**Hand-over after the visit to a fibre installation contractor**

Their crews join fibre at kerbs, in cabinets and on ladders. They want a portable, battery-powered arc fusion splicer for single optical fibres, with a screen that shows the joint and a built-in heater for the protection sleeve. We expect to sell 2,000 a year.

What they need:
- Fibre: 125 µm glass, coating 0.25 to 0.9 mm, cleaved with 10 to 14 mm bare.
- The fitter lays the ends by eye, up to 2 mm short of the arc. Curl and dirt leave them up to 0.15 mm out of line, in any direction. The splicer must bring them together by itself.
- Every joint is proof-pulled at 1.8 to 2.5 N.
- Sleeves are 60 mm long and 3 mm across, and must shrink within 40 s.
- It splices in wind of 8 m/s, and lives with damp and dust.
- Nobody may be able to touch high voltage.
- Folded, with its strap on, it fits a van compartment 170 mm wide, 160 mm deep and 140 mm high. Mass with battery: 1.3 kg at most.
- It hangs from 20 mm webbing. Either attachment alone must hold 30 N.
- It survives a 0.5 m fall onto concrete, on any face.
- The picture is at least 80 mm wide. The screen tilts through 60° or more and stays where it is put.
- One charge lasts for 100 joints with sleeves. The battery changes without tools, and the electrodes on site with a screwdriver.
- Charger plug: 5.5 x 2.1 mm barrel. Data: USB-C.

Price: middle of the market. Buyers compare prices, but a bad joint costs them a second visit.

The maker builds instruments, moulds and casts its own housings, and buys in optics and electronics. Its moulds can carry two slides at most. Assembly is by hand, with simple gauges and no automatic alignment.

**Design reasoning**

## What the fibre asks for

Each end needs a lengthwise feed of more than 2 mm, and the pair needs a sideways correction of 0.15 mm in any direction. A step must be far smaller than the 125 µm glass. The same drive should also make the proof pull.

The outside loads are 30 N on one strap ring and a fall of 0.5 m, which is 1.08 kg x 9.81 x 0.5 = 5.3 J. Peak power is 30 W of heater, 12 W of arc and about 3 W of electronics. At 11.1 V that is 4.1 A, so the battery contacts are rated 6 A.

## Fitting it into the compartment

| Choice | Option | Result |
|---|---|---|
| Sleeve heater | Beside the splicing well | 117 mm body + 60 mm sleeve = 177 mm, over 170 |
| | **Across the back, parallel to the fibre** | The joint moves 49 mm back without turning |
| Screen | Upright on top | 121 + 67 mm panel = 188 mm, over 140 |
| | Flat on the deck | 27 mm in front of the cover's wings, less at its hinge; the panel needs 67 |
| | **Folded down on the front** | Adds depth only; 139 mm in all |
| Viewing | One camera and a mirror in the cover | The picture moves with the cover's hinge play |
| | **Two fixed microscopes below the fibre** | Two views at 90°, each 45° from vertical |
| Sideways alignment | Fixed grooves | Cannot correct 0.15 mm |
| | Two crossed slides on one side | The second drive and its leads ride on the first |
| | **One inclined movement on each side** | Two equal drives, both fixed to the base |
| Feed | Screw fastened to the stage | The proof pull needs a force sensor |
| | **Screw that only pushes, against a spring** | Backed off, it leaves the spring to pull |

The microscopes reach 42 mm below the fibre. Under them lie the control board and, lowest, the battery. This stack puts the fibre 92.5 mm above the ground.

## Bringing two ends together

**Feed.** A geared stepper (20 steps, 1:50) turns an M4 x 0.5 lead screw through equal gears: 0.5 mm / 1,000 = 0.5 µm a full step. The screw's domed tip pushes the stage along a ball guide. The stage's tail is 16.5 mm long in a 19.5 mm slot, which leaves 3 mm of travel between hard stops.

**Proof pull.** The screw backs away and the stage spring pulls the joint with an estimated 2.0 to 2.25 N. The clamp's sprung rubber pad presses with an estimated 3.5 N on the thinnest coating. Two rubber faces then need a friction of 2.25 / (2 x 3.5) = 0.32.

**Sideways.** Each V-groove stands on a lever carried by a 0.6 mm spring-steel flexure. An eccentric with 0.3 mm throw tips it from 39.3 mm away, and the fibre lies 27.2 mm from the pivot: 0.3 x 27.2 / 39.3 = ±0.21 mm. The flexure is drawn relaxed at half throw; it must be bent so that it presses the lever onto the cam all the way round. The line from pivot to fibre slopes at 45°, so the groove moves at 45° too. The other side is the same unit turned half round, so the two movements are square to each other.

**Holding the fibre.** The groove ends 7.4 mm from the arc, inside the shortest bare length. The clamp's pad starts 15 mm away even at full feed, beyond the longest. A 0.9 mm coating lifts the sprung pad 1.0 mm of its 1.2 mm. Magnets shut the lids. These land at the front and stay 0.3 mm clear beside the hinge, so an error in hinge height cannot prop them open.

## Wind and high voltage under one cover

A hinged cover closes the well. Foam seals the fibre inlets, and an inner wall and a baffle shut off the hinge. Closing it lowers two sprung ceramic pressers onto the fibres and brings two lamps opposite the microscopes. Each of the cover's two catch magnets works a reed switch that cuts the arc's supply when the cover opens, because the electrode tips are then within reach. A single reed that sticks shut would leave 4 kV on them. So each reed has its own leads and its own transistor, and the two transistors lie in series in the arc module's supply: either one cuts it. Both reeds lie equally far from their magnets, √(4.5² + 10² + 7.6²) = 13.3 mm. The controller compares them at each opening and locks the arc if one stays shut. A transistor can fail too, by shorting. So two equal resistors, one to the supply and one to ground, hold the point between the transistors at half the supply while both are off. If the first is shorted, the point rises to the full supply; if the second is, a much smaller resistor across the module's input pulls it down. The controller reads this point at each opening as well and locks the arc unless it finds half, so that a first fault doesn't wait unseen for a second. The model has the reeds and their leads, but not yet this circuit and its checks.

The cover opens 147° and rests past centre on the hinge block. On the way, two greased wave washers brake it. Each is compressed about 0.43 mm at 130 N/mm, so 2 x 56 N x 0.12 x 3.3 mm = 44 N mm, against an estimated 24 N mm of weight.

Each electrode lies in a bronze V under a cap with one screw, and lifts out upward.

## Heating the sleeve

The trough is 62 mm long and 6 mm wide inside. Trough, heater and sleeve hold about 3 J/K, so 30 W needs 3 x 180 / 30 = 18 s to reach 200 °C, before losses. The heater gives 30 W only at 12 V; on a nearly flat pack, at 9 V, it gives 30 x (9 / 12)² = 17 W and needs 32 s. It must give way to one that gives 30 W at 9 V and is pulsed on a fuller pack. One end of the trough is slotted at its screw, so that it can grow. A small fan cools it afterwards.

## Pieces and processes at 2,000 a year

This volume pays for moulds and dies where a piece combines many seats. Small round and bent pieces stay on the lathe, laser and brake.

| Pieces | Material | Process | What it asks of the shape |
|---|---|---|---|
| Case, deck, cover, monitor, rear hood; painted shell and crest | PC-ABS | Injection moulding | Walls about 2 mm, 1° draft, 3° where mould halves shut on each other, two slides at most |
| Oven body and lids, electrode holders and caps | PPS-GF40 | Injection moulding | Hinge holes drilled afterwards |
| Bumpers, rails, port flap | EPDM | Compression moulding | Bumpers and rails part at or just below the foot of their treads |
| Mechanism base | Aluminium A380 | Die casting, then milling and drilling | Stock on the seats; lighter than zinc in the largest casting |
| Stages, stands, clamps, hinge block | Zinc | Die casting | Draft; holes finished in jigs |
| Lead screws, nuts, cams | Stainless 303, brass | Turning | Chamfers, one set-up where possible |
| Flexures, anchors, trough, contacts | 301, 304, aluminium 5052, phosphor bronze | Laser cutting, bending | Holes away from bends |
| Keepers, strikers, shoes | Stainless 430 and 304 | Blanking | Flat, simple outlines |

Bought: battery pack, arc module, microscopes, steppers, ball guides, V-grooves, pressers, electrodes, heater, fan, 4.3 inch panel, computer, friction hinges, sockets and strap hooks.

## Assembly by gauge

1. Build the mechanism on its base: feed, stages, stands, cams, microscopes, well floor. A gauge holds both posts in line while the flexures' screws are tightened.
2. Cement both V-grooves at once on one gauge. The cement takes up errors of height.
3. Screw the mechanism under the deck. Set the electrode holders on a 2 mm rod, then add hoods, clamps, oven, monitor and cover.
4. Fit sockets, arc module and board in the case, set the shell on it, plug in the leads and close the deck.
5. Add bumpers, anchors, strap and battery.

## Check against the brief

| Target | Verdict |
|---|---|
| Fibre, coating and bare length | Met by geometry: 10 to 14 mm bare, 0.25 to 0.9 mm coating |
| Ends 2 mm short | Met: 3 mm stroke; the home sensor switches 0.4 mm from the outer stop |
| 0.15 mm out of line | Reach met: ±0.21 mm on each of two square axes, which leaves 0.06 mm for errors in setting the grooves; not shown over the full throw until the flexures are preloaded |
| Proof pull 1.8 to 2.5 N | To be tested; 2.0 to 2.25 N estimated at the spring, which must be matched to the friction in guide and groove; on a slope the stage's weight adds to the pull or takes from it, so the steepest slope allowed has to be set |
| Sleeve in 40 s | Size met; time open until the heater is changed, then to be tested at 9 V |
| Wind, damp, dust | To be tested |
| No touchable high voltage | To be tested once the cut-off circuit is on the board: either of two switches then cuts the supply as the cover opens, so one that sticks doesn't leave the tips live; both switching points to be tested, also with the motors running |
| 170 x 160 x 140 mm | Met by the model: about 148 x 139 x 121 mm over hooks, strap and folded screen; depth to be checked again with the longer front bumpers |
| 1.3 kg | Met: 1.08 kg |
| 30 N on one attachment | To be tested with ring, inserts, hook and stitching; the anchor sees about 110 MPa when pulled straight out |
| 0.5 m fall on any face | Not yet met on the front, which lands on the screen; other faces to be tested, the sides first on the strap's fittings and the top on the cover's crest; none of these has rubber, so what they and the walls behind them bear has to be worked out |
| Screen | Met: 95 mm picture, 95° of tilt; two 0.1 N m hinges against less than 60 N mm of weight |
| 100 joints a charge | To be tested; about 26 Wh at two minutes a joint, before the oven's losses, from 38.9 Wh |
| Battery and electrode changes | Met: two pinched latches; one screw for each electrode |
| Charger and USB-C | Met: 5.5 x 2.1 mm barrel socket and USB-C socket |
| Mid-market price | Not costed; parts, tools and assembly at 2,000 a year have to be priced against rival splicers |

The folded screen faces outward and stands about 10 mm ahead of the front bumpers, so a fall on the front lands on it. Front bumpers and rails must reach past the screen by more than their rubber gives, on stiff arms of case and deck, because rubber alone would fold there; how far has to be worked out and drop-tested, within the 160 - 139 = 21 mm of depth still free.

I accept these trade-offs:
- The adapter feeds the pack's charger, so the splicer does not run without its battery.
- The monitor's hinges are bonded in, which makes them slow to replace.

The model that follows still has the short bumpers, the 12 V heater and the relaxed flexures, and lacks the arc's cut-off circuit. These hold up its release.

design.py (build123d, millimetres) builds the pieces and their assembly, and ends with product, the parts list, where each made piece names the folder of its shop programs. Its other words: bodies: what moves as one, the first standing still; joins: how the copies of a body hold; joints: a tree, each at 0 in the pose drawn; after: joints that move first; holds_by: the pair that keeps a setting, or hand, or load; lifted: off the floor for this move; stops: copies that meet at the end of a range; couples: gears, screws, belts and cables; followers: pushed along until they touch; springs: their two ends; cables: drawn only; order: each copy with the way it comes from, and how far; show: about six seconds of the product at work; comes_out: pulls right out; slack: loose by nature, but captive; flexes: a piece that bends as the hinge; slings: cloth or cord fast to two bodies; in_place: wound, tied or threaded where it sits; limbs: a latch, tab or flap that bends as part of its piece; yearly: how many are made in a year; spec: the ratings, loads, sizes and flows of such a product; turn: leaves its place by turning; tools: tool points with their payload. Part 1 of 4:

FILE: design.py
"""Portable arc fusion splicer. The fibre runs along y through x = 0; the oven is at the back (-x), the monitor at the front (+x)."""
from functools import cache
from math import acos, cos, pi, radians, sin, tan

from build123d import *


ADD, CUT, ONLY, ASIDE = Mode.ADD, Mode.SUBTRACT, Mode.INTERSECT, Mode.PRIVATE
SIDES = (-1, 1)  # left, right
SIDE = Plane.XZ  # side views: x, z, and depth toward the left
HOME, UPSIDE = Location(), Rot(180, 0, 0)
HALVES = (HOME, Rot(0, 0, 180))
WALL, DRAFT = 2, 1
COVE, SHUT_OFF = WALL / 2, 3  # radius of inside corners, and the lean of faces along which a mould's halves shut
LEAN = tan(radians(DRAFT))
PILOT, CLEAR = 1.7, 2.4  # holes for the 2.2 tapping screws
M3_CLEAR, M3_INSERT, M25_INSERT, M2_INSERT = 3.4, 4, 3.5, 3
PRESS = 0.1  # of a press fit in plastics

# Housing
HALF_W = 58.5
CASE_Z, SHELL_Z, SKIRT_Z, ROOF_Z, DECK_Z = 5, 33, 72, 85.5, 87.5
PLAN = [(-59, 53), (-54, HALF_W), (40, HALF_W), (49, 50)]  # outlines are given by their right half
SEAM_X = -35
LOW_SCREWS, LOW_SCREW_Z, TREAD_Y, BUMPER_Y = (-43, 33.5), 37, 60.5, 62
RAIL_SCREW_X, TOP_SCREW_Z, RAIL_Y = -43, 78, 59.8
EAR_Y, SPACER_D, SPACER_L, SPACER_FLANGE = 60.3, 4.5, 1.5, 7  # the screws clamp through flanged spacers in the rubber
ANCHOR_X, ANCHOR_PITCH, ANCHOR_T, ANCHOR_HOLE = -1, 25, 1.2, 3.2
TOP_SCREWS = (RAIL_SCREW_X, ANCHOR_X - ANCHOR_PITCH / 2, ANCHOR_X + ANCHOR_PITCH / 2)
SHELF_Z = SKIRT_Z - WALL
SKIRT_Y, TAB_Y = 58.05, 55.85  # the skirt's root, and the foot of the shell's tabs
BAY_X, BAY, BAY_TOP = 10, (58, 72), 28.8
BATTERY, BATTERY_Z, BATTERY_PAD = (56, 70, 19.8), CASE_Z + 2, (20, 50, 3)
LATCH_X, LATCH_W, LATCH_Y, LATCH_TOP, BARB, BARB_X = BAY_X + 6, 24, 41.2, 20, 1.4, (7.7, 11.7)  # off centre, so the pack goes in one way only
LATCH_WELLS = [(LATCH_W + 2.4, 2 * LATCH_Y + 1.4, LATCH_TOP + 1), (11, 96, 11)]  # for the latches and for the fingertips: width, span, top
DOOR, DOOR_R, OVERTRAVEL = (BAY[0] + 4, BAY[1] + 4), 4, 0.7  # the barbs dip as they bend, so the pack goes past its place to latch, and its pad pushes it back
CONTACTS_AT, CONTACTS = (5, -2.5), (5, 18)
JACK_X, JACK_HOLE, USB_X, USB, PORT_Z = -30.5, 8.1, -20, (4.4, 10), 17
FLAP_X, TAIL, TAIL_HOLE, FLAP_OUT, FLAP_OPEN = -25, (-15.5, 10), 2.6, 7, 120
BOARD, BOARD_Z = (66, 84, 1.6), 39.5
BOARD_SCREWS = [(BAY_X + i * 24, s * 31) for i in SIDES for s in SIDES]
PLUGS = {"battery": (-29, -7, 90), "DC socket": (-29, -21, 90), "oven": (-29, 4, 90), "arc module": (-29.5, 18, 90), "key board": (0, -19, 0), "display": (29, -7, 90),
         "microscope 1": (21.5, -2, 90), "microscope 2": (21.5, 8, 90), "USB socket": (-12, -25, 0), "fibre lamps": (-3, -37, 0), "cover switch 1": (7, -37, 0), "cover switch 2": (-2, 38, 0), "oven fan": (-14, -37, 0),
         **{f"motor {n}": (29.5, y, 90) for n, y in enumerate((-31, -19, 14, 26), 1)}, "home sensor 1": (18, -37, 0), "home sensor 2": (10, 37, 0)}  # x, y and angle on the board
ARC_AT, ARC_EARS, ARC_Z, ARC_TOP, ARC_SOCKETS = (-40, 12), 48, 13, 26, (-15, -3)

# Deck
WELL_Z, UNDER_Z, PLATEAU_Z = 86, 84, 88
WELL = [(-23.7, 17.5), (-34.5, 17.5), (-34.5, 34.4), (-21, 47.5), (9.8, 47.5), (13.8, 43.2), (26, 19), (23.7, 19)]
BED_SCREWS, BED_SCREW_Z = [(x, s * y) for x, y in ((17.5, 26.5), (-25, 28)) for s in SIDES], 86.8
HOOD_X, HOOD_Y, HOOD_SCREW_Z = 29.5, 12.5, 89.5
PAD_OUTLINE = [(22.5, 55.5, 1), (36, 55.5, 2), (43.5, 48.5, 2), (43.5, 28.5, 2), (34, 32, 4), (22.5, 51.5, 2)]
CORNER = [(37.5, 60), (37.5, 57.5), (45.5, 50.5), (45.5, 39), (60, 39), (60, 60)]
KEYS, KEY_LAMP, LAMP_PITCH = [(28.4, 50), (37.6, 45.8), (38, 36.3)], (31.5, 42.5), 2.54
KEY_HOLE, KEY_FLANGE, KEY_WEB = 7.8, 9, 0.35
KEY_BOARD_Z, KEY_BOARD_T = 80.2, 1
KEY_BOARD = [(38.5, 9), (35, 13), (35, 33), (26, 33), (26, 53.5), (37, 53.5), (44.5, 46)]
KEY_PLUG, LAMP_LEAD = (41.5, 0), (36.5, 5)
KEY_SCREWS = [(x, s * y) for x, y in ((29.7, 36.8), (41, 28)) for s in SIDES]
INLET_Y = 49.6

# Splicing mechanism, given for the left side; the right side is the same, turned half round
# A geared stepper turns a lead screw in a brass nut. Its domed tip pushes the stage along a ball guide, against a spring: 3 mm in 6 turns.
# Backed off after the arc, the screw leaves the stage, and the spring alone pulls the splice with 2.0 to 2.25 N: the proof test.
# A second stepper turns a cam under the stand, which tips on its flexure and moves the V-groove across the fibre, at 45 degrees.
# The microscopes see where the fibre is, and the last move of each drive goes the same way, so that backlash doesn't count.
FIBRE_Z, ELECTRODE_GAP = 92.5, 1.8
BASE_Z, BOSS_Z, AXIS_Z, FOOT_Z = 81, 77.5, 71, 64.4
STROKE, LEAD, PUSH_X, ARM_AT, ARM_L, ANVIL = 3, 0.5, 6.5, -25.2, 5, (2, 6)
SLOT_X, SLOT_Y, SLOT_R, SLOT_Z, SLOT_STOCK, END_Y = (PUSH_X - 5, PUSH_X + 5), (19, 38.5), 2.5, 63.8, 0.8, 46.8
GUIDE_X, GUIDE_Y, GUIDE_H, GUIDE_RAIL, GUIDE_BLOCK, RAIL_PITCH, BLOCK_PITCH = -3, -27.5, 6, (5, 20, 3.6), (12, 16, 4.5), 15, 8  # miniature ball guide, size 5
GUIDE_POCKET, GUIDE_FLOOR, GUIDE_FOOT, RAIL_PLAY = (GUIDE_BLOCK[0] + 1.2, GUIDE_RAIL[1] + 2 * SLOT_R), 79.3, 75.3, 0.3
RAIL_SEAT = (GUIDE_X + RAIL_PLAY / 2, GUIDE_Y, GUIDE_RAIL[0] + RAIL_PLAY, GUIDE_POCKET[1])  # the rail is screwed down against one shoulder and clears the other
RAIL_SCREWS = [(GUIDE_X, GUIDE_Y + s * RAIL_PITCH / 2) for s in SIDES]
STAGE_SCREWS, STAGE_SCREW_Z = [(GUIDE_X + s * BLOCK_PITCH / 2, GUIDE_Y - STROKE / 2) for s in SIDES], 86.8
MODULE, TEETH, GEAR_W = 0.5, 25, 4
FEED_X, NUT_WALL, NUT_D, NUT_L, NUT_FLANGE = PUSH_X + MODULE * TEETH, 42, 6, 6, (7.5, 0.5)  # one wall holds the nut and the motor's boss
MOTOR_L, MOTOR_BOSS, MOTOR_SHAFT, MOTOR_SCREWS = 20, 4, 10, 9  # N20 gearbox: two M1.6 in its face
CAM_X, CAM_MOTOR_Y, STRAP_Y, STRAP_PITCH, MOTOR_STRAP = -20, -18.5, -23, 17, (22.4, 6, 1)
SPRING_Y, SPRING_Z, SPRING_BORE = (-37, -SLOT_Y[0]), 81.5, 4.5
STAGE_SPRING = (4, 0.35, SPRING_Y[1] - SPRING_Y[0])  # outside, wire, fitted length
SENSOR_T, SENSOR_PITCH, SENSOR_Z = 6, 8, 56  # a vane under the stage's arm cuts its beam 0.4 from the outer stop, and steps are counted from there
SENSOR = Pos(PUSH_X, -SLOT_Y[0] - SLOT_STOCK + (BASE_Z - SENSOR_Z) * LEAN, SENSOR_Z) * Rot(90 + DRAFT, 0, 0)
CAM_D, CAM_THROW, CAM_L, CAM_Y, CAM_BORE, CAM_SCREW_Z = 10, 0.3, 7, -9.5, 3.03, 5
LEVER_Z, LEAF_Y, LEAF_T, LEAF_W, LEAF_R, LEAF_DROP, LEAF_HOLE = 76, -12.5, 0.6, 7, 2.4, 5.5, 2.6  # it bears 20 N along the groove, and its wide holes take up the bends' errors
LEAF_X, STAND_SCREWS, LEAF_SCREWS = FIBRE_Z - LEVER_Z, (7.3, 12.1), (26.5, 31.3)  # the flexure's slope points at the fibre
LEAF_PATH = [(x, LEVER_Z - drop - LEAF_T / 2) for x, drop in ((4.8, 0), (LEAF_X, 0), (LEAF_X + LEAF_DROP, LEAF_DROP), (33.8, LEAF_DROP))]
SCOPE_NOSE, SCOPE_SEAT, SCOPE_D, SCOPE_EAR, SEAT_Y = 14, 30, 10, (10.5, 1.5), 8  # from the fibre
STAND_Z, GROOVE_Y, GROOVE_H, POST_X, POST_Y, POST_TOP = 80, -5.3, 4, 3.6, (-4.1, -6.7), 90.2  # the post keeps 4 mm from the electrodes
FLOOR_Z, FLOOR_T, FLOOR_TOP, STAND_PARTING = 78.8, 0.8, 86.5, 78.2
STAGE_Z, TABLE_Z, CLAMP_Z, CLAMP_Y, CLAMP_L = 84.3, 88.5, 92, -25.5, 17
CLAMP_HINGE, CLAMP_OPEN, LID_Z, LID_TOP, LID_TAB_Z = (-11.5, 93.3), 108, 93.5, 98.7, 100.5
CLAMP_PIN, CLAMP_HOLE, LID_TAB_W = 1.5, 1.65, 13  # the pin, and its running hole in the lid
STRIKER, STRIKER_X, STRIKER_HOLE, STRIKER_SINK = (5.6, CLAMP_L, 1.5), 6.7, 1.8, 3.6
HINGE_GAP = 0.3  # the lids of clamps and oven land at their front, and stay clear beside their hinges
CLAMP_MAGNETS = [(-7, CLAMP_Z - HINGE_GAP), (7, CLAMP_Z)]  # x and top
GUIDE_PINS, PIN_SEAT, PIN_SLIP, TABLE_SCREW = [(s * 3.8, -37) for s in SIDES], 1.98, 2.03, (0, -41.5)
PIN_SLOT, PIN_DEPTH = (2.7, 2.05), 3  # the stage takes one pin in a slot and the other in a reamed hole
HOLDER_X, HOLDER_TOP, HOLDER_FEET, CAP_SCREW, CAP_SCREW_Z = (10.5, 20.5), 93, [(19.8, s * 11.8) for s in SIDES], (15.5, -4.5), 96.3
HOLDER_ROOF, CONTACT_T, CONTACT_W, CONTACT_R, CONTACT_TAIL = 88.5, 0.3, 7, 0.6, (2.9, 89.3)
CONTACT_Z = FIBRE_Z - (1 + CONTACT_T / 2) * 2 ** 0.5  # the contact is a 90 degree V, in which the electrode lies
CONTACT_PATH = [(y, CONTACT_Z + abs(y)) for y in (-1.5, 0, CONTACT_TAIL[0])] + [CONTACT_TAIL]
MAGNET, CLAMP_MAGNET, CLAMP_PAD, SHORT_PAD = (3.2, 9, 1.5), (3.2, 9, 2.5), (3.2, 15, 1.2), (3.2, 9, 2)
PAD_Z, SHOE, SHOE_TRAVEL = FIBRE_Z - 0.1, (9.2, CLAMP_PAD[1], 0.5), 1.2  # the upper pad is sprung, so the lid lands on its front magnet over coatings of 0.25 to 1 mm
PAD_SPRING, PAD_SPRING_Y = (3.2, 0.3, 3.4), 4
INLET_SEAL, SEAL_SHUT, INLET_TOP = (9, 3.2, 3), 2.1, FIBRE_Z + 1.6  # soft foam, its height with the cover shut, and the cover's hard lips

# Wind cover
HINGE, COVER_OPEN, KNUCKLE_R, PIN_D, PIN_HOLE = (50.5, 99), 147, 5.5, 4, 4.1
RIM = [(-38.3, 36), (-22.5, 51.3), (12, 51.3), (17.5, 45.5), (31.5, 18)]
COVER_WALL, WING_Z, HUMP_Z, HUMP_Y, TAB_Z, TAB_HALF = 1.8, 105.5, 118, 23, 114.4, 22
KNUCKLE_Y, ARM_Y, LUG_Y = (13.2, 16.2), (9.7, 12.7), (17, 23)  # wave washers between knuckles and lugs brake the cover with about 45 N mm, so it doesn't fall
WASHER_Y, WASHER_H = 16.46, 0.7  # between the drafted faces of knuckle and lug
SCREEN_X = (28.5, 30.4)  # a wall in the cover shuts the hinge off from the arc
BAR_Z, BAR_TOP, BAR_SCREWS = 103.5, 107.5, [(0, s * y) for y in (14, 18.3) for s in SIDES]
PRESSER_Y, PRESSER_GIVE, PRESSER_TRAVEL = 4.5, 1, 2
PRESSER_SPRING = (2.4, 0.15, HUMP_Z - COVER_WALL - BAR_TOP - 1)
CATCH, CATCH_Z, CATCH_KEEPER, KEEPER_GAP = (-22, 27.5), 89.1, -19, 0.3  # each magnet pulls on a keeper beside the rear bed screw
COVER_SWITCH = (-26.5, 37.5)  # one on each side, worked by its catch magnet; either alone cuts the arc when the cover opens
LAMP_SEAT, LAMP_D = 22.7, 3  # from the fibre
BLOCK_TOP, BAFFLE_SCREW = 96.5, (37.5, 0)

# Oven
OVEN_X, OVEN_Y, OVEN_TOP, OVEN_LID_TOP = (-58.5, -40), 56.3, 102, 106.5
OVEN_HINGE, OVEN_OPEN, OVEN_SPLIT, OVEN_HOLE, CHANNEL_Z = (-55.5, 104.5), 103, 41, 2.1, 105.6
TROUGH_X, TROUGH_Z, TROUGH, TROUGH_T, TROUGH_SCREW_Y = -49, 97.5, (7, 62, 4), 0.5, 35  # takes a 60 mm sleeve
OVEN_FIBRE_Z = TROUGH_Z + TROUGH_T + 2.5  # a taut fibre leaves its sleeve lying on the trough's floor
TROUGH_PATH = [(s * (TROUGH[0] - TROUGH_T) / 2, z) for s, z in ((-1, TROUGH[2]), (-1, TROUGH_T / 2), (1, TROUGH_T / 2), (1, TROUGH[2]))]
TROUGH_FLOOR = (TROUGH[0] - 4 * TROUGH_T, 2 * TROUGH_SCREW_Y + 6)
OVEN_CLAMP_Y, OVEN_MAGNET_X, LID_MAGNET_Y, CUSHION_Z = 47.4, -42.9, -35, OVEN_FIBRE_Z - 0.7  # the clamps' foam closes round any coating
SENSOR_LEAD = (OVEN_MAGNET_X + 0.2, -LID_MAGNET_Y - 3.3)
WINDOW, OVEN_ROD = (9.6, 60), (2, 2 * OVEN_Y + 2)
HEATER, TROUGH_SLOT, TROUGH_LIFT = (5, 56, 1), (4.2, 3.2), (0, TROUGH_T + 0.1)  # the right insert stands through a slot, where the hot trough grows
FAN, FAN_X, FAN_Z, OVEN_LEADS = (15, 15, 4), sum(OVEN_X) / 2, DECK_Z + 2, (TROUGH_X, 14)

# Monitor, in its own frame: x down the screen from the hinge, z toward the viewer
MONITOR_HINGE, MONITOR_TILT = (55.5, 79.5), 11
HINGE_HEAD, BARREL, BARREL_L, MONITOR_ROOM = (5.5, 4.5), (4.5, 3.6), 9, 1.8  # across, and across the flats that carry the torque
MONITOR_L, MONITOR_Y, MONITOR_NECK, MONITOR_Z = 77.5, 57, 54.9, (-4, 5)
GLASS, GLASS_X = (71, 104, 1), 37.5
PANEL, PANEL_X = (67.2, 105.5, 3), 38.7  # standard 4.3 inch TFT module
MONITOR_SCREWS, MONITOR_SCREW_Z = [(x, s * 42) for x in (2, 74.9) for s in SIDES], -4.9
COMPUTER, COMPUTER_X, COMPUTER_Z = (30, 65, 1.2), 55.5, -6.5  # Pi Zero format
COMPUTER_SCREWS = [(COMPUTER_X + i * 11.5, s * 29) for i in SIDES for s in SIDES]

# Carrying strap
RING_WIRE, RING_R, RING_CORNER, RING_LEG, RING_GAP, RING_TILT = 2.4, 8, 2.5, 6, 0.2, 30
HOOP_W, HOOP_R, HOOP_CURL, ANCHOR_TOP, ANCHOR_LOW = 10.6, 1.6, 280, 81.7, 74
KNEE_Z, NECK, NECK_LEAN = 80.5, 9.5, 19  # the anchor's tongue
HOOK_L, HOOK_SLOPE, STRAP_W, STRAP_T, STRAP_LOOP = 26, 38, 20, 1.2, 3.6


def both(half):
    """A symmetric outline from its right half."""
    return half + sided(half, -1)[::-1]


def sided(points, side):
    return [(x, side * y, *r) for x, y, *r in points]


def box(x0, x1, y0, y1):
    return [(x0, y0), (x1, y0), (x1, y1), (x0, y1)]


def about(x, y, length, width):
    return box(x - length / 2, x + length / 2, y - width / 2, y + width / 2)


def prism(points, z0, z1, mode=ADD, r=0, taper=0, inset=0, end=0, plane=Plane.XY):
    """The outline at z0, drawn to z1 and narrowing by taper. r, or a point's third number, rounds corners; end rounds the edge at z1."""
    with BuildPart(mode=ASIDE) as body:
        with BuildSketch(plane.offset(z0)) as outline:
            Polygon(*[p[:2] for p in points], align=None)
            if inset:
                offset(amount=-inset, kind=Kind.INTERSECTION)
            for x, y, *own in points:
                if radius := own[0] if own else r:
                    fillet(outline.vertices().sort_by_distance((x, y, 0))[0], radius)
        extrude(amount=z1 - z0)
        if taper:
            draft(body.faces().sort_by(Axis(plane.origin, plane.z_dir))[1:-1], plane.offset(z0), taper if z1 > z0 else -taper)
        if end:
            fillet(body.faces().sort_by(Axis(plane.origin, plane.z_dir * (z1 - z0)))[-1].edges(), end)
    return add(body.part, mode=mode)


def fin(profile, y0, y1, wide, mode=ADD, taper=DRAFT):
    """A side profile between y0 and y1, its flanks drafted away from the height wide."""
    with BuildPart(mode=ASIDE) as body:
        prism(profile, -y0, -y1, plane=SIDE)
        draft(body.faces().filter_by(Axis.Y), Plane.XY.offset(wide), taper if body.part.center().Z > wide else -taper)
    return add(body.part, mode=mode)


def post(x, y, d, z0, z1, mode=ADD, taper=0, plane=Plane.XY):
    """A boss or hole of diameter d at z0."""
    height, end = abs(z1 - z0), d / 2 - abs(z1 - z0) * tan(radians(taper))
    start = Plane(plane.from_local_coords((x, y, z0)), z_dir=plane.z_dir * (z1 - z0))
    return add(Solid.make_cone(d / 2, end, height, start) if taper else Solid.make_cylinder(d / 2, height, start), mode=mode)


def cross(x, z, d, y0, y1, mode=CUT):
    """A hole along y."""
    return post(x, z, d, -y0, -y1, mode, plane=SIDE)


def rib(points, width, z0, z1, mode=ADD, plane=Plane.XY, r=0):
    """A rib or a bent strip of even width along a line."""
    line = (FilletPolyline if r else Polyline)
    with BuildSketch(plane.offset(z0), mode=ASIDE) as outline:
        with BuildLine(mode=ASIDE) as path:
            line(*points, **({"radius": r} if r else {}))
        flank = path.wire().offset_2d(width / 2, Kind.INTERSECTION, Side.LEFT, closed=False)
        other = path.wire().offset_2d(width / 2, Kind.INTERSECTION, Side.RIGHT, closed=False)
        ends = [Edge.make_line(*(min((w @ 0, w @ 1), key=lambda p: (p - path.wire() @ t).length) for w in (flank, other))) for t in (0, 1)]
        make_face(flank.edges() + other.edges() + ends)
    return extrude(outline.sketch, z1 - z0, dir=plane.z_dir, mode=mode)


def turned(profile):
    """A solid of revolution about z from (radius, z) points."""
    with BuildPart(mode=ASIDE) as body:
        with BuildSketch(Plane.XZ):
            Polygon(*profile, align=None)
        revolve(axis=Axis.Z)
    return add(body.part)


def level(shapes, z):
    """The edges or faces that lie flat at a height."""
    return shapes.filter_by(Plane.XY).filter_by_position(Axis.Z, z - 0.01, z + 0.01)


def slab(size, r=0):
    with BuildPart() as part:
        prism(about(0, 0, *size[:2]), 0, size[2], r=r)
    return part.part


def flatted(size, z0, z1, play=0):
    """A round with two flats."""
    with BuildPart() as part:
        post(0, 0, size[0] + play, z0, z1)
        prism(about(0, 0, 2 * size[0], size[1] + play), z0, z1, ONLY)
    return part.part


def outward(x, y, z):
    """On a side face, z pointing away from the middle."""
    return Pos(x, y, z) * Rot(90 if y < 0 else -90, 0, 0)


def axis_plane(side, up):
    """On the fibre, its normal along an optical axis: 45 degrees to the front or back, up or down."""
    return Plane((0, 0, FIBRE_Z), x_dir=(0, 1, 0), z_dir=(side, 0, up))

# ---------------------------------------------------------------- housing
def case_form(mode=ADD):
    prism(both(PLAN), SHELL_Z, CASE_Z, mode, taper=DRAFT)
    for x in LOW_SCREWS:
        for s in SIDES:
            prism(box(x - 4.5, x + 4.5, s * (HALF_W - 1), s * EAR_Y), SHELL_Z, SHELL_Z - 3, mode)
            prism(box(x - 4.5, x + 4.5, s * HALF_W, s * EAR_Y), SHELL_Z, LOW_SCREW_Z + 4, mode, taper=DRAFT / 2)


def battery_room(mode):
    prism(about(BAY_X, 0, *DOOR), CASE_Z, CASE_Z + OVERTRAVEL, mode, r=DOOR_R, taper=SHUT_OFF, inset=-0.4)
    prism(about(BAY_X, 0, *BAY), CASE_Z, BAY_TOP, mode, r=1.5, taper=DRAFT, end=0.5)
    for width, span, top in LATCH_WELLS:
        prism(about(LATCH_X, 0, width, span), CASE_Z, top, mode, taper=SHUT_OFF, end=0.8)

def make_case():
    floor = CASE_Z + WALL
    with BuildPart() as part:
        case_form()
        prism(both(PLAN), SHELL_Z, floor, CUT, r=2 * COVE, taper=DRAFT, inset=WALL, end=COVE)
        for s in SIDES:
            prism(box(-12, 39, s * (HALF_W - 1.1), s * 62), CASE_Z, 14, CUT, taper=DRAFT)  # the step along the battery
        prism(about(BAY_X, 0, *BAY), CASE_Z, BAY_TOP + WALL, r=3, taper=DRAFT, inset=-WALL, end=1.5)  # battery bay
        for width, span, top in LATCH_WELLS:
            prism(about(LATCH_X, 0, width, span), CASE_Z, top + 1.6, r=1.5, taper=SHUT_OFF, inset=-1.6)
        fillet(level(part.faces(), floor)[0].inner_wires().edges(), COVE)
        battery_room(CUT)
        for i in SIDES:
            for s in SIDES:  # the barbs catch on the floor here, and the case drains
                prism(box(*[LATCH_X + i * x for x in BARB_X], s * (LATCH_Y - 0.8), s * (LATCH_Y + 3.2)), floor, BAY_TOP, CUT, taper=-DRAFT / 2, inset=-0.3)
        prism(about(*CONTACTS_AT, *CONTACTS), BAY_TOP, BAY_TOP + WALL, CUT, inset=-0.1)
        for x, y, z0, z1 in [(x, y, BAY_TOP + WALL, BOARD_Z) for x, y in BOARD_SCREWS] + [(ARC_AT[0], ARC_AT[1] + s * ARC_EARS / 2, floor, ARC_Z) for s in SIDES]:
            post(x, y, 4.8, z0, z1, taper=DRAFT)
            post(x, y, PILOT + 0.05, z1, z0, CUT, taper=DRAFT / 2)
        for x in LOW_SCREWS:
            for s in SIDES:
                cross(x, LOW_SCREW_Z, M3_CLEAR, s * (HALF_W - 1), s * BUMPER_Y)
        cross(JACK_X, PORT_Z, JACK_HOLE, -BUMPER_Y, -50)
        cross(*TAIL, TAIL_HOLE, -BUMPER_Y, -50)
        prism(about(USB_X, PORT_Z, *USB), 50, BUMPER_Y, CUT, r=1.5, plane=SIDE)
    return part.part


def at_latch(side):
    """x points out along the latch's side of the pack."""
    return Pos(LATCH_X, 0) * Rot(0, 0, 90 * side)


def make_battery_door():
    """The pack's base. Finger and thumb pinch its two U springs, and it comes out downward."""
    y, ledge, low = LATCH_Y, CASE_Z + WALL, CASE_Z - WALL
    with BuildPart() as latch:
        fin([(y - 5.8, CASE_Z), (y - 5.5, LATCH_TOP, 2.4), (y - 0.3, LATCH_TOP, 2.4), (y, ledge), (y - 0.1, low), (y - 1.4, low),
             (y - 1.7, LATCH_TOP - 1.4, 1), (y - 4.1, LATCH_TOP - 1.4, 1), (y - 4.4, CASE_Z)], -LATCH_W / 2, LATCH_W / 2, CASE_Z, taper=SHUT_OFF)
        for s in SIDES:
            fin([(y - 0.5, ledge), (y + BARB, ledge), (y + BARB, ledge + 0.5), (y - 0.5, ledge + 4.5)], *[s * x for x in BARB_X], ledge)
    with BuildPart() as part:
        prism(about(BAY_X, 0, *DOOR), CASE_Z, low, r=DOOR_R)
        prism(about(BAY_X, 0, BAY[0] - 0.6, BAY[1] - 0.6), CASE_Z, BATTERY_Z, r=2, taper=DRAFT)
        prism(about(BAY_X, 0, BAY[0] - 3.6, BAY[1] - 3.6), CASE_Z, BATTERY_Z, CUT, r=0.5)
        for s in SIDES:
            prism(about(BAY_X, s * 20, BAY[0] - 2, 1.2), CASE_Z, BATTERY_Z)  # the battery is bonded on rim and ribs
            prism(box(LATCH_X - LATCH_W / 2 - 0.5, LATCH_X + LATCH_W / 2 + 0.5, s * (y - 4.4), s * y), CASE_Z, low, CUT)
            add(at_latch(s) * latch.part)
    return part.part


def make_battery_pad():
    return slab(BATTERY_PAD, 2)


def make_shell():
    seam = [(SEAM_X - 0.5, HALF_W), (SEAM_X, HALF_W - 0.5), (SEAM_X + 0.5, HALF_W)]
    with BuildPart() as part:
        prism(both(PLAN[:2] + seam + PLAN[2:]), SHELL_Z, SKIRT_Z, taper=DRAFT)
        prism(both(PLAN), SHELL_Z, SHELF_Z, CUT, taper=DRAFT, inset=WALL)
        prism(both(PLAN), SKIRT_Z, SKIRT_Z + 2, inset=HALF_W - TAB_Y + 0.15)  # lip
        prism(both(PLAN), SHELF_Z, SKIRT_Z + 2, CUT, inset=4.3, taper=-DRAFT)
        prism(box(40, 50, -9, 9), SKIRT_Z, SKIRT_Z + 2, CUT)  # for the monitor's lead
        for s in SIDES:
            for x in LOW_SCREWS:
                prism(box(x - 4, x + 4, s * 53.7, s * 57), SHELF_Z, SHELL_Z, taper=DRAFT)
                cross(x, LOW_SCREW_Z, M3_INSERT, s * 53, s * HALF_W)
            for x in TOP_SCREWS:
                prism(box(x - 4, x + 4, s * 51.5, s * (TAB_Y + WALL * LEAN)), SHELF_Z, TOP_SCREW_Z + 4.5, taper=DRAFT)
                cross(x, TOP_SCREW_Z, M3_INSERT, s * 51, s * TAB_Y)
    return part.part


def deck_form(mode=ADD):
    prism(box(-59, 58, -SKIRT_Y, SKIRT_Y), ROOF_Z, DECK_Z, mode)
    prism(both(PLAN), ROOF_Z, SKIRT_Z, mode, taper=DRAFT, inset=HALF_W - SKIRT_Y)
    fillet(level(edges(), ROOF_Z).filter_by(Axis.Y).sort_by(Axis.X)[-2], COVE)  # under the roof's overhang at the front
    for s in SIDES:
        fin([(38, ROOF_Z), (60, ROOF_Z), (59.8, 75, 3), (38.2, 75)], s * (MONITOR_NECK + 0.3), s * SKIRT_Y, ROOF_Z, mode)


def head_place(side):
    return outward(MONITOR_HINGE[0], side * MONITOR_NECK, MONITOR_HINGE[1]) * Rot(0, 0, 90)


def head_seat(side, mode):
    add(head_place(side) * flatted(HINGE_HEAD, -0.5, 20, 0.1), mode=mode)


def make_deck():
    with BuildPart() as part:
        deck_form()
        prism(both(PLAN), SKIRT_Z, ROOF_Z, CUT, taper=DRAFT, inset=HALF_W - TAB_Y - 0.05, end=COVE)
        prism(box(44, 50, -9, 9), SKIRT_Z, MONITOR_HINGE[1] + 1, CUT, taper=DRAFT)  # for the monitor's lead
        prism(both([(-36.5, 35), (-22, 49.5), (11, 49.5), (24, 32), (34.5, 18)]), ROOF_Z, UNDER_Z)
        prism(both(WELL), WELL_Z, DECK_Z, CUT)
        for s in SIDES:
            prism(sided([(-30.5, 17.5), *WELL[1:4], (-10.4, 47.5), (-10.4, 42), (-20, 42), (-30.5, 31)], s), WELL_Z, BED_SCREW_Z)
            rib(sided([(-35.2, 17.5), (-35.2, 34.7), (-21.3, 48.2), (10.1, 48.2), (14.4, 43.6), (26.4, 19.7)], s), 1.4, DECK_Z, DECK_Z + 1.5, r=3)  # wind rim
            rib(sided([(-36.5, 41.5), (-24, 53.3), (-14, 53.3)], s), 1.4, DECK_Z, DECK_Z + 1.2, r=6)
            rib(sided([(20.6, 43), (30.8, 24.5)], s), 1.2, DECK_Z, DECK_Z + 1.2)
            prism([(-11.5, DECK_Z), (14, DECK_Z), (10, 90.5), (-10, 90.5)], -s * 52.3, -s * 54.3, plane=SIDE)  # fibre inlet
            prism(box(-5.8, 5.8, s * 47.2, s * 52.3), DECK_Z, 90.5)
            prism(box(-4, 4, s * 49, s * 52), UNDER_Z, 88.5, CUT, taper=DRAFT)
            prism(sided([(15, 57.5), (31.5, 28), (52, 24), (56, 24), (56, 57.5)], s), DECK_Z, PLATEAU_Z)
            prism(sided(PAD_OUTLINE, s), DECK_Z, PLATEAU_Z, CUT, inset=-0.2)
            prism(sided(CORNER, s), PLATEAU_Z - 1, PLATEAU_Z, CUT)
            for x, y in sided(KEYS, s):
                post(x, y, KEY_FLANGE + 0.2, DECK_Z - 0.5, DECK_Z, CUT)
                post(x, y, KEY_HOLE, ROOF_Z, DECK_Z, CUT)
            post(*sided([KEY_LAMP], s)[0], 3.2, ROOF_Z, DECK_Z, CUT)
            post(TROUGH_X, s * OVEN_CLAMP_Y, 2.9, ROOF_Z, DECK_Z, CUT)
            prism(about(CATCH_KEEPER, s * CATCH[1], *MAGNET[:2]), WELL_Z, PLATEAU_Z, r=1, inset=-1)
            prism(about(CATCH_KEEPER, s * CATCH[1], *MAGNET[:2]), CATCH_Z - KEEPER_GAP - MAGNET[2], PLATEAU_Z, CUT, inset=-0.1)
            for end in SIDES:
                prism(box(s * 16.3, s * 23.3, end * 7.2, end * 15.6), UNDER_Z, WELL_Z, CUT)  # for the electrode holders' feet and their gate marks
            for x in TOP_SCREWS:
                cross(x, TOP_SCREW_Z, M3_CLEAR, s * 55, s * RAIL_Y)
            head_seat(s, CUT)
            for x in (-HOOD_X, HOOD_X):
                post(x, s * HOOD_Y, 2.9, UNDER_Z, DECK_Z, CUT)
        prism([(56, PLATEAU_Z), (56, DECK_Z), (58, ROOF_Z + 0.6), (58, PLATEAU_Z)], -60, 60, CUT, plane=SIDE)
        prism(about(0, 0, 20.8, 94), UNDER_Z, WELL_Z, CUT)
        prism(about(0, 0, 2 * HOLDER_X[1] + 0.6, 17), UNDER_Z, WELL_Z, CUT)
        for x, y in BED_SCREWS:
            post(x, y, 6.5, WELL_Z, BED_SCREW_Z)
            post(x, y, 2.9, UNDER_Z, BED_SCREW_Z, CUT)
        for x, y in KEY_SCREWS:
            post(x, y, 4.6, ROOF_Z, KEY_BOARD_Z + KEY_BOARD_T, taper=DRAFT)
            post(x, y, PILOT, KEY_BOARD_Z, 86.5, CUT)
            post(x, y, PILOT, 86.5, 87.2, CUT, taper=45)
        prism(about(FAN_X, 0, *FAN[:2]), DECK_Z, FAN_Z)  # the fan's seat, open toward the oven's inlet
        prism(about(FAN_X - 1.2, 0, FAN[0], FAN[1] - 2.4), DECK_Z, FAN_Z, CUT)
        post(*OVEN_LEADS, 7.4, DECK_Z, DECK_Z + 3.5, taper=DRAFT)  # a collar keeps water from following the leads, and is sealed with silicone
        post(*OVEN_LEADS, 5, DECK_Z + 3.5, ROOF_Z, CUT, taper=DRAFT)
        post(*LAMP_LEAD, 3, ROOF_Z, DECK_Z, CUT)
    return part.part


def tread(points, y0, y1):
    """A block of a bumper, with bevelled edges."""
    prism(points, y0, y1 - 0.8, r=1.2, plane=SIDE)
    prism(points, y1 - 0.8, y1, r=1.2, taper=40, plane=SIDE)


def screw_tread(x, z, y0, y1):
    for s in SIDES:
        tread(box(x + s * 1, x + s * 8, z - 5, z + 5), y0, y1)
    post(x, z, 6.4, y0, y1, CUT, plane=SIDE)
    post(x, z, SPACER_D, 50, y0, CUT, plane=SIDE)
    post(x, z, SPACER_FLANGE + 0.2, 50, y0 - 1.3, CUT, plane=SIDE)


@cache
def make_left_rail():
    with BuildPart() as part:
        prism(box(-60.5, 60, SKIRT_Z, PLATEAU_Z - 1), 57.5, RAIL_Y, r=1, plane=SIDE)
        prism([(-61, SKIRT_Z), (-55, SKIRT_Z), (-55, PLATEAU_Z - 1), (-61, PLATEAU_Z - 1)], 50, BUMPER_Y, r=1.5, plane=SIDE)
        prism([(37, PLATEAU_Z - 2), (37, PLATEAU_Z), (56.5, PLATEAU_Z), (58, PLATEAU_Z - 1), (58, PLATEAU_Z - 2)], 39, RAIL_Y - 1, plane=SIDE)
        prism(sided([(30, 38), (46, 38), (45.7, 39), (45.7, 50.6), (37.7, 57.6), (37.7, SKIRT_Y), (30, SKIRT_Y)], -1), ROOF_Z, PLATEAU_Z, CUT)
        for x in (39, 47.5):
            tread(box(x, x + 6.5, 73, 84), RAIL_Y, BUMPER_Y + 0.5)
        screw_tread(RAIL_SCREW_X, TOP_SCREW_Z, RAIL_Y, BUMPER_Y + 0.5)
        prism(about(ANCHOR_X, SKIRT_Z, ANCHOR_PITCH + 7.6, 2 * (ANCHOR_TOP + 0.3 - SKIRT_Z)), 57, RAIL_Y, CUT, plane=SIDE)
        prism(about(ANCHOR_X, KNEE_Z, HOOP_W + 1, 10), 57, RAIL_Y, CUT, plane=SIDE)
        prism(box(-59, 60, -SKIRT_Y, 0), PLATEAU_Z - 1, SKIRT_Z, CUT)
        prism(box(-59, 30, -SKIRT_Y, 0), PLATEAU_Z - 1, PLATEAU_Z, CUT)
    return part.part


def fit_on_case(x):
    """A lower bumper's block at its screw, and its seat on case and shell."""
    screw_tread(x, LOW_SCREW_Z, BUMPER_Y, BUMPER_Y + 2)
    prism(both(PLAN), SHELL_Z, SKIRT_Z, CUT, taper=DRAFT)
    case_form(CUT)
    prism(about(x, LOW_SCREW_Z - 1.5, 9.2, 11.2), 50, EAR_Y - 0.05, CUT, plane=SIDE)


BUMPER_EDGE, FOOT, FOOT_Y, REST_Y = [(57, 29), (65.5, 0)], box(22, 40, 0, CASE_Z), 56, 58


@cache
def make_left_front_bumper():
    tilt = radians(MONITOR_TILT)
    rest = lambda z: MONITOR_HINGE[0] + (MONITOR_Z[0] - 1.5) / cos(tilt) + (MONITOR_HINGE[1] - z) * tan(tilt)
    with BuildPart() as part:
        prism([(24, 28), (24, 44.5), (42, 44.5), (43, 33), *BUMPER_EDGE, (46, 0), (44, 3), (18, 3), (18, 7.5), (42, 7.5), (42, 24), (38, 28)], 57.7, TREAD_Y, r=1.4, plane=SIDE)
        prism(box(24, 42, 28, 44.5), TREAD_Y, BUMPER_Y, r=2, plane=SIDE)
        prism(FOOT, 48, FOOT_Y, r=1, plane=SIDE)
        prism(box(22, 40, 3, CASE_Z), FOOT_Y, REST_Y, plane=SIDE)
        prism([(46, 0.5), (rest(0.5), 0.5), (rest(27), 27), (46, 27)], 51, REST_Y, plane=SIDE)  # the folded monitor lies on this
        for z0, z1 in ((0.5, 13), (14.5, 26.5)):
            for x in (49, 57):
                tread([(x - z0 / 5, z0), (x + 6.5 - z0 / 5, z0), (x + 6.5 - z1 / 5, z1), (x - z1 / 5, z1)], TREAD_Y, 63.5)
        fit_on_case(LOW_SCREWS[1])
    return part.part


@cache
def make_left_rear_bumper():
    with BuildPart() as part:
        prism([(-34.5, 28), (-34.5, 44.5), (-56, 44.5), (-60, 30), (-60, 0), (-47, 0), (-45, 3), (-10, 3), (-10, 6.5), (-45, 6.5), (-45, 28)], 57.7, TREAD_Y, r=1.4, plane=SIDE)
        prism(box(-52, -34.5, 28, 44.5), TREAD_Y, BUMPER_Y, r=2, plane=SIDE)
        prism(box(-60, -42, 0, CASE_Z), 48, 57.7, r=1, plane=SIDE)  # foot
        for z0, z1 in ((0.5, 14), (15.5, 27)):
            tread(box(-58, -49, z0, z1), TREAD_Y, 64)
        fit_on_case(LOW_SCREWS[0])
    return part.part


def make_right_rail():
    return make_left_rail().mirror(Plane.XZ)


def make_right_front_bumper():
    return make_left_front_bumper().mirror(Plane.XZ)


def make_right_rear_bumper():
    return make_left_rear_bumper().mirror(Plane.XZ)


def make_port_flap():
    """A rubber cap that grips the rim of the DC socket. Pulled off, it hangs on its barbed tail and swivels aside."""
    with BuildPart() as part:
        prism(about(0, 0, 24, 19), 0, 3.5, r=2.5)
        prism(about(0, 0, 21.5, 16.5), 3, 3.5, CUT, r=1.5)
        with BuildSketch(Plane.XY.offset(3)):
            Rectangle(21.5, 16.5)
            with Locations((0, 16.5), (0, -16.5)):
                Circle(12.5, mode=CUT)
            with Locations((16, 0), (-16, 0)):
                Circle(9, mode=CUT)
        extrude(amount=0.5)
        post(JACK_X - FLAP_X, 0, 9.5, 0, 2, CUT)
        prism(about(USB_X - FLAP_X, 0, 7, 12.4), 0, 1.2, CUT, r=2)
        barb = -WALL - FLAP_OUT
        with Locations((TAIL[0] - FLAP_X, TAIL[1] - PORT_Z)):
            turned([(0, 0), (1.15, 0), (1.15, barb), (1.9, barb), (1.9, barb - 0.6), (0.8, barb - 3), (0, barb - 3)])
    return part.part


def make_key_plate():
    with BuildPart() as part:
        prism(PAD_OUTLINE, 0, PLATEAU_Z - DECK_Z)
        for x, y in KEYS:
            post(x, y, 7.4, 0, 1, CUT)
        post(*KEY_LAMP, 3.2, 0, 1, CUT)
    return part.part


def make_key():
    """The web round the head flexes and springs back; the stem stands 0.2 over a switch on the key board."""
    with BuildPart() as part:
        turned([(0, 1.3), (2.6, 1.2), (3, 0.8), (3, 0), (KEY_FLANGE / 2, 0), (KEY_FLANGE / 2, -0.5), (KEY_HOLE / 2, -0.5), (KEY_HOLE / 2, -KEY_WEB), (1.9, -KEY_WEB), (1.5, -4.1), (0, -4.1)])
    return part.part


def make_key_board():
    with BuildPart() as part:
        prism(both(KEY_BOARD), 0, KEY_BOARD_T, r=1)
        for x, y in KEY_SCREWS:
            post(x, y, CLEAR, 0, KEY_BOARD_T, CUT)
        for s in SIDES:
            for lead in SIDES:
                post(KEY_LAMP[0] + lead * LAMP_PITCH / 2, s * KEY_LAMP[1], 0.9, 0, KEY_BOARD_T, CUT)
    return part.part


def make_control_board():
    with BuildPart() as part:
        prism(about(0, 0, *BOARD[:2]), 0, BOARD[2], r=2)
        for x, y in BOARD_SCREWS:
            post(x - BAY_X, y, CLEAR, 0, BOARD[2], CUT)
        for y in (2.15, 6.85):  # pegs of the Micro-Fit 3.0 battery plug
            post(PLUGS["battery"][0] + 4.32, PLUGS["battery"][1] + y, 3, 0, BOARD[2], CUT)
    return part.part


# ---------------------------------------------------------------- monitor
def barrel_seat(side, mode):
    add(outward(0, side * MONITOR_NECK, 0) * flatted(BARREL, -BARREL_L - 0.4, 25, 0.1), mode=mode)

def make_monitor_frame():
    back, front = MONITOR_Z
    outline = both([(-4, MONITOR_NECK), (5.5, MONITOR_NECK), (8, MONITOR_Y), (MONITOR_L - 4, MONITOR_Y), (MONITOR_L, MONITOR_Y - 4)])
    with BuildPart() as part:
        prism(outline, back, front, taper=DRAFT)
        chamfer(part.faces().sort_by(Axis.Z)[-1].edges(), 1)
        prism([(-5, 1.5), (-1, 5.5), (-5, 5.5)], -60, 60, CUT, plane=SIDE)
        prism(both([(4.4, 44), (4.4, 53), (9, 55), (MONITOR_L - 4.8, 55), (MONITOR_L - 2, 52.2)]), back, MONITOR_ROOM, CUT, taper=DRAFT)
        prism(box(-2.2, 5, -44, 44), back, MONITOR_ROOM, CUT, taper=DRAFT)
        fillet([edge for edge in level(part.edges(), MONITOR_ROOM) if not 0 < edge.center().X < 9], COVE)  # not at the panel's upper corners
        prism(about(GLASS_X, 0, *GLASS[:2]), 3.5, front, CUT, r=2, inset=-0.2)
        prism(about(GLASS_X, 0, 62.6, 100.4), MONITOR_ROOM, 3.5, CUT)
        for x, y in MONITOR_SCREWS:
            prism(about(x, y, 4.4, 4.8), MONITOR_ROOM, back, taper=DRAFT, r=1)
            post(x, y, PILOT + 0.1, back, 2.2, CUT, taper=DRAFT)
        for s in SIDES:
            barrel_seat(s, CUT)
            for x in (15, 62):  # the panel lies between these
                prism(box(x - 0.7, x + 0.7, s * (PANEL[1] / 2 + 0.2), s * 55.5), MONITOR_ROOM, -1, taper=DRAFT)
    return part.part

def make_monitor_back():
    inside, outside, floor = MONITOR_Z[0], MONITOR_Z[0] - 1.5, COMPUTER_Z - 4.7
    with BuildPart() as part:
        prism(both([(4, 39), (-1, 39, 1), (-1, 45, 1), (4, 45), (4, MONITOR_NECK), (8, MONITOR_Y), (MONITOR_L - 4, MONITOR_Y), (MONITOR_L, MONITOR_Y - 4)]), inside, outside)
        prism(about(COMPUTER_X, 0, *COMPUTER[:2]), outside, floor - 1.5, r=3.5, taper=DRAFT, inset=-2.5, end=1.5)
        prism(about(COMPUTER_X, 0, *COMPUTER[:2]), inside, floor, CUT, r=2, taper=DRAFT, inset=-1, end=0.8)
        for z, radius in ((outside, 0.8), (inside, 2.3)):
            fillet(level(part.faces(), z)[0].inner_wires().edges(), radius)
        for x, y in COMPUTER_SCREWS:
            post(x, y, 4.6, floor, COMPUTER_Z, taper=DRAFT)
            post(x, y, PILOT, COMPUTER_Z, floor - 0.8, CUT)
        for x, y in MONITOR_SCREWS:
            post(x, y, CLEAR, inside, outside, CUT)
            post(x, y, 4.4, MONITOR_SCREW_Z, outside, CUT)
    return part.part


# ---------------------------------------------------------------- splicing mechanism below the deck
SEAT = [(z - FIBRE_Z + SCOPE_SEAT * 2 ** 0.5 - back, z) for back, z in ((0, BASE_Z), (5.6, BASE_Z), (5.6, 68), (3.5, 66), (0.5, 64.5), (0, 64.5))]  # a microscope's seat, at 45 degrees


def make_base_casting(stock=0.4):
    quarter, top = [(33.5, 17), (31.5, 32), (23.5, 32), (23.5, 45), (11, END_Y)], UNDER_Z + stock
    near, far, back = -SLOT_Y[0] - SLOT_STOCK, -SLOT_Y[1] + SLOT_STOCK, GUIDE_X - GUIDE_POCKET[0] / 2 - 1.8
    with BuildPart() as part:
        prism(both([(-x, y) for x, y in quarter] + quarter[::-1]), BASE_Z, top, taper=2)
        prism(about(0, 0, 2 * SEAT[1][0], 2 * SEAT_Y), BASE_Z, top, CUT, taper=-2)
        for half in HALVES:
            with Locations(half):
                prism(box(back, SLOT_X[0] + SLOT_STOCK, -13.6, -NUT_WALL), BASE_Z, GUIDE_FOOT, taper=DRAFT)  # bed of the ball guide
                prism(box(back, FEED_X + 4.5, far, -NUT_WALL), BASE_Z, SLOT_Z + 0.2, taper=DRAFT)  # wall for nut and feed motor
                prism(box(PUSH_X - 6.8, PUSH_X + 6.8, -16.6, near), BASE_Z, SENSOR_Z - 3, taper=DRAFT)  # wall for spring and home sensor
                prism(box(back + 2.5, SLOT_X[0] - 0.7, -15.8, -39.2), top, GUIDE_FLOOR + 0.5, CUT, r=SLOT_R, taper=2)
                prism(box(GUIDE_X, SLOT_X[1] - SLOT_STOCK, near, far), BASE_Z, top, CUT, r=SLOT_R, taper=-2)
                fin(SEAT, -SEAT_Y, SEAT_Y, BASE_Z, taper=SHUT_OFF)
                prism(box(24.3, 33.5, LEAF_Y - 3.4, LEAF_Y + 3.4), BASE_Z, LEVER_Z - LEAF_DROP, r=1.5, taper=1.5)
                post(-HOOD_X, -HOOD_Y, 6.5, BASE_Z, BOSS_Z, taper=2)
                for y, width in ((STRAP_Y, 14), (CAM_MOTOR_Y - MOTOR_L + 1.5, 6)):  # the strap presses the cam's motor onto these
                    prism(about(CAM_X, y, width, 5.5), BASE_Z, AXIS_Z + 5, taper=2)
                for y in (CAM_MOTOR_Y + 0.9, CAM_MOTOR_Y - MOTOR_L - 0.9):  # it lies between these
                    prism(about(CAM_X, y, 5.6, 1.8), BASE_Z, AXIS_Z + 3, taper=1.5)
                prism(about(CAM_X, CAM_MOTOR_Y - 0.5, 5.6, 3.4), BASE_Z, AXIS_Z + 5, taper=1.5)
                for s in SIDES:
                    prism(about(CAM_X + s * STRAP_PITCH / 2, STRAP_Y, 5.2, 6.5), BASE_Z, FOOT_Z, r=1, taper=1.5)
        for x, y in BED_SCREWS:
            post(x, y, 6, BASE_Z, BOSS_Z, taper=2)
    return part.part


def on_nut_wall(x, z):
    return x, -NUT_WALL + (BASE_Z - z) * LEAN, z


MOTOR_SEATS = [on_nut_wall(FEED_X, AXIS_Z + s * MOTOR_SCREWS / 2) for s in SIDES]
SCOPE = axis_plane(1, -1).location


def base_holes():
    """Start, direction, diameter, depth and kind of the holes in the left half of the base."""
    down, up, inward, aim = (0, 0, -1), (0, 0, 1), (0, 1, 0), tuple(-Plane(SCOPE).z_dir)
    return [*[((x, y, UNDER_Z), down, 2, UNDER_Z - BASE_Z, "tapped") for x, y in HOLDER_FEET],
            ((-HOOD_X, -HOOD_Y, UNDER_Z), down, 2.5, UNDER_Z - BOSS_Z, "tapped"), ((HOOD_X, -HOOD_Y, UNDER_Z), down, 2.5, 7, "blind"),
            *[((x, LEAF_Y, LEVER_Z - LEAF_DROP), up, 2, 5.5, "blind") for x in LEAF_SCREWS],
            *[((CAM_X + s * STRAP_PITCH / 2, STRAP_Y, FOOT_Z), up, 2, 7, "blind") for s in SIDES],
            *[((x, y, GUIDE_FOOT), up, 2.9, 3, "drilled") for x, y in RAIL_SCREWS],
            *[((x, -NUT_WALL, AXIS_Z), inward, d, 4.5, "reamed") for x, d in ((PUSH_X, NUT_D), (FEED_X, MOTOR_BOSS))],
            *[((x, -NUT_WALL, z), inward, 1.8, 4, "drilled") for x, _, z in MOTOR_SEATS],
            *[(tuple((SENSOR * Pos(s * SENSOR_PITCH / 2, 0)).position), tuple(-Plane(SENSOR).z_dir), 2, 2.6, "tapped") for s in SIDES],
            *[(tuple((SCOPE * Pos(0, y, SCOPE_SEAT)).position), aim, d, depth, kind) for y, d, depth, kind in ((0, SCOPE_D, 4.5, "reamed"), (SCOPE_EAR[0], 2, 6, "tapped"))]]


def make_base():
    with BuildPart() as part:
        add(make_base_casting())
        prism(about(0, 0, 80, 100), UNDER_Z, DECK_Z, CUT)
        for half in HALVES:
            with Locations(half):
                prism(about(GUIDE_X, GUIDE_Y, *GUIDE_POCKET), GUIDE_FLOOR, UNDER_Z, CUT, r=SLOT_R)
                prism(about(*RAIL_SEAT), STAGE_Z - GUIDE_H, UNDER_Z, CUT, r=SLOT_R)
                prism(box(*SLOT_X, -SLOT_Y[0], -SLOT_Y[1]), SLOT_Z, UNDER_Z, CUT, r=SLOT_R)  # its ends are the stage's stops
                prism(box(PUSH_X, FEED_X + 8, -SLOT_Y[1], 2 * SLOT_R - SLOT_Y[1]), SLOT_Z, UNDER_Z, CUT)  # seat of the feed motor's face
                for start, along, d, depth, _ in base_holes():
                    post(0, 0, d, 0, depth, CUT, plane=Plane(start, z_dir=along))
        for x, y in BED_SCREWS:
            post(x, y, 2.5, UNDER_Z, BOSS_Z, CUT)
    return part.part


def well_form(inset, mode):
    """A boat whose sloping ends lie on the microscopes' noses."""
    end = lambda z: (SCOPE_NOSE + 0.1 - inset) * 2 ** 0.5 - FIBRE_Z + z
    prism([(s * end(z), z) for s in SIDES for z in (FLOOR_Z + inset, FLOOR_TOP)[::s]], inset - SEAT_Y, SEAT_Y - inset, mode, plane=SIDE)


def well_shoulders(mode):
    for s in SIDES:
        prism(box(-20, 20, s * 6, s * 12), UNDER_Z, FLOOR_TOP, mode)


def make_well_floor():
    """Bedded in silicone, it closes the well between the microscopes and can be wiped out; the stands pass through its collars without touching."""
    with BuildPart() as part:
        well_form(0, ADD)
        well_form(FLOOR_T, CUT)
        well_shoulders(CUT)
        for s in SIDES:
            around = box(-POST_X, POST_X, *[s * y for y in POST_Y])
            prism(around, FLOOR_Z, UNDER_Z, inset=-0.5 - FLOOR_T)
            prism(around, FLOOR_Z, UNDER_Z, CUT, inset=-0.5)
            prism(about(s * 9.8, 0, 4.6, 6.2), FLOOR_Z, FLOOR_TOP, CUT, r=2.2)
    return part.part


def make_stage(drilled=True):
    with BuildPart() as part:
        prism(box(-10, 10, -11.5, -46.5), STAGE_Z, TABLE_Z, r=2.5, taper=DRAFT)
        prism(box(PUSH_X - 3.1, PUSH_X + 3.1, -SLOT_Y[0] - STROKE, -SLOT_Y[1]), STAGE_Z, 78, r=0.7, taper=DRAFT)  # it holds the spring, and its ends are the stops
        prism(about(PUSH_X, ARM_AT, 4.8, ARM_L), 78, 68.3, r=1, taper=DRAFT)  # arm for the anvil
        prism(about(PUSH_X, ARM_AT, 2, ARM_L - 0.4), 68.3, 62.5, taper=DRAFT)  # vane
        post(PUSH_X, SPRING_Z, SPRING_BORE, SLOT_Y[0] + STROKE, -SPRING_Y[0], CUT, taper=DRAFT / 2, plane=SIDE)
        prism(box(-9.2, 8, -14, -33), TABLE_Z, STAGE_SCREW_Z, CUT, r=1.5, taper=2)
        for x, y in STAGE_SCREWS:
            post(x, y, 2.2, STAGE_Z, STAGE_SCREW_Z, CUT)
        if drilled:
            cross(PUSH_X, AXIS_Z, PIN_SEAT, -20, -30)
            with BuildSketch(Plane.XY.offset(TABLE_Z)):
                with Locations(GUIDE_PINS[0]):
                    SlotOverall(*PIN_SLOT)
                with Locations(GUIDE_PINS[1]):
                    Circle(PIN_SLIP / 2)
            extrude(amount=-PIN_DEPTH, mode=CUT)
            post(*TABLE_SCREW, 2, TABLE_Z, STAGE_Z, CUT)
    return part.part


SCREW_L, TIP_D, TIP_R, THREAD_D, SEAT_D, SEAT_FLAT, CHAMFER = 21, 3, 5, 4, 3, 1, 0.3
THREAD, NUT_PRESS = (6.5, SCREW_L - GEAR_W), 0.04  # M4 x 0.5 from, to
TIP_SAG = TIP_R - (TIP_R ** 2 - TIP_D ** 2 / 4) ** 0.5
ANVIL_Y = ARM_AT + ARM_L / 2 - ANVIL[1]


def make_lead_screw():
    with BuildPart() as part:
        with BuildSketch(Plane.XZ):
            with BuildLine():
                dome = RadiusArc((0, 0), (TIP_D / 2, TIP_SAG), -TIP_R)
                Polyline(dome @ 1, (TIP_D / 2, THREAD[0]), (THREAD_D / 2 - CHAMFER, THREAD[0]), (THREAD_D / 2, THREAD[0] + CHAMFER), (THREAD_D / 2, THREAD[1]),
                         (SEAT_D / 2, THREAD[1]), (SEAT_D / 2, SCREW_L - CHAMFER), (SEAT_D / 2 - CHAMFER, SCREW_L), (0, SCREW_L), (0, 0))
            make_face()
        revolve(axis=Axis.Z)
        prism(box(-2, 2, -2, -SEAT_FLAT), THREAD[1], SCREW_L, CUT)
    return part.part
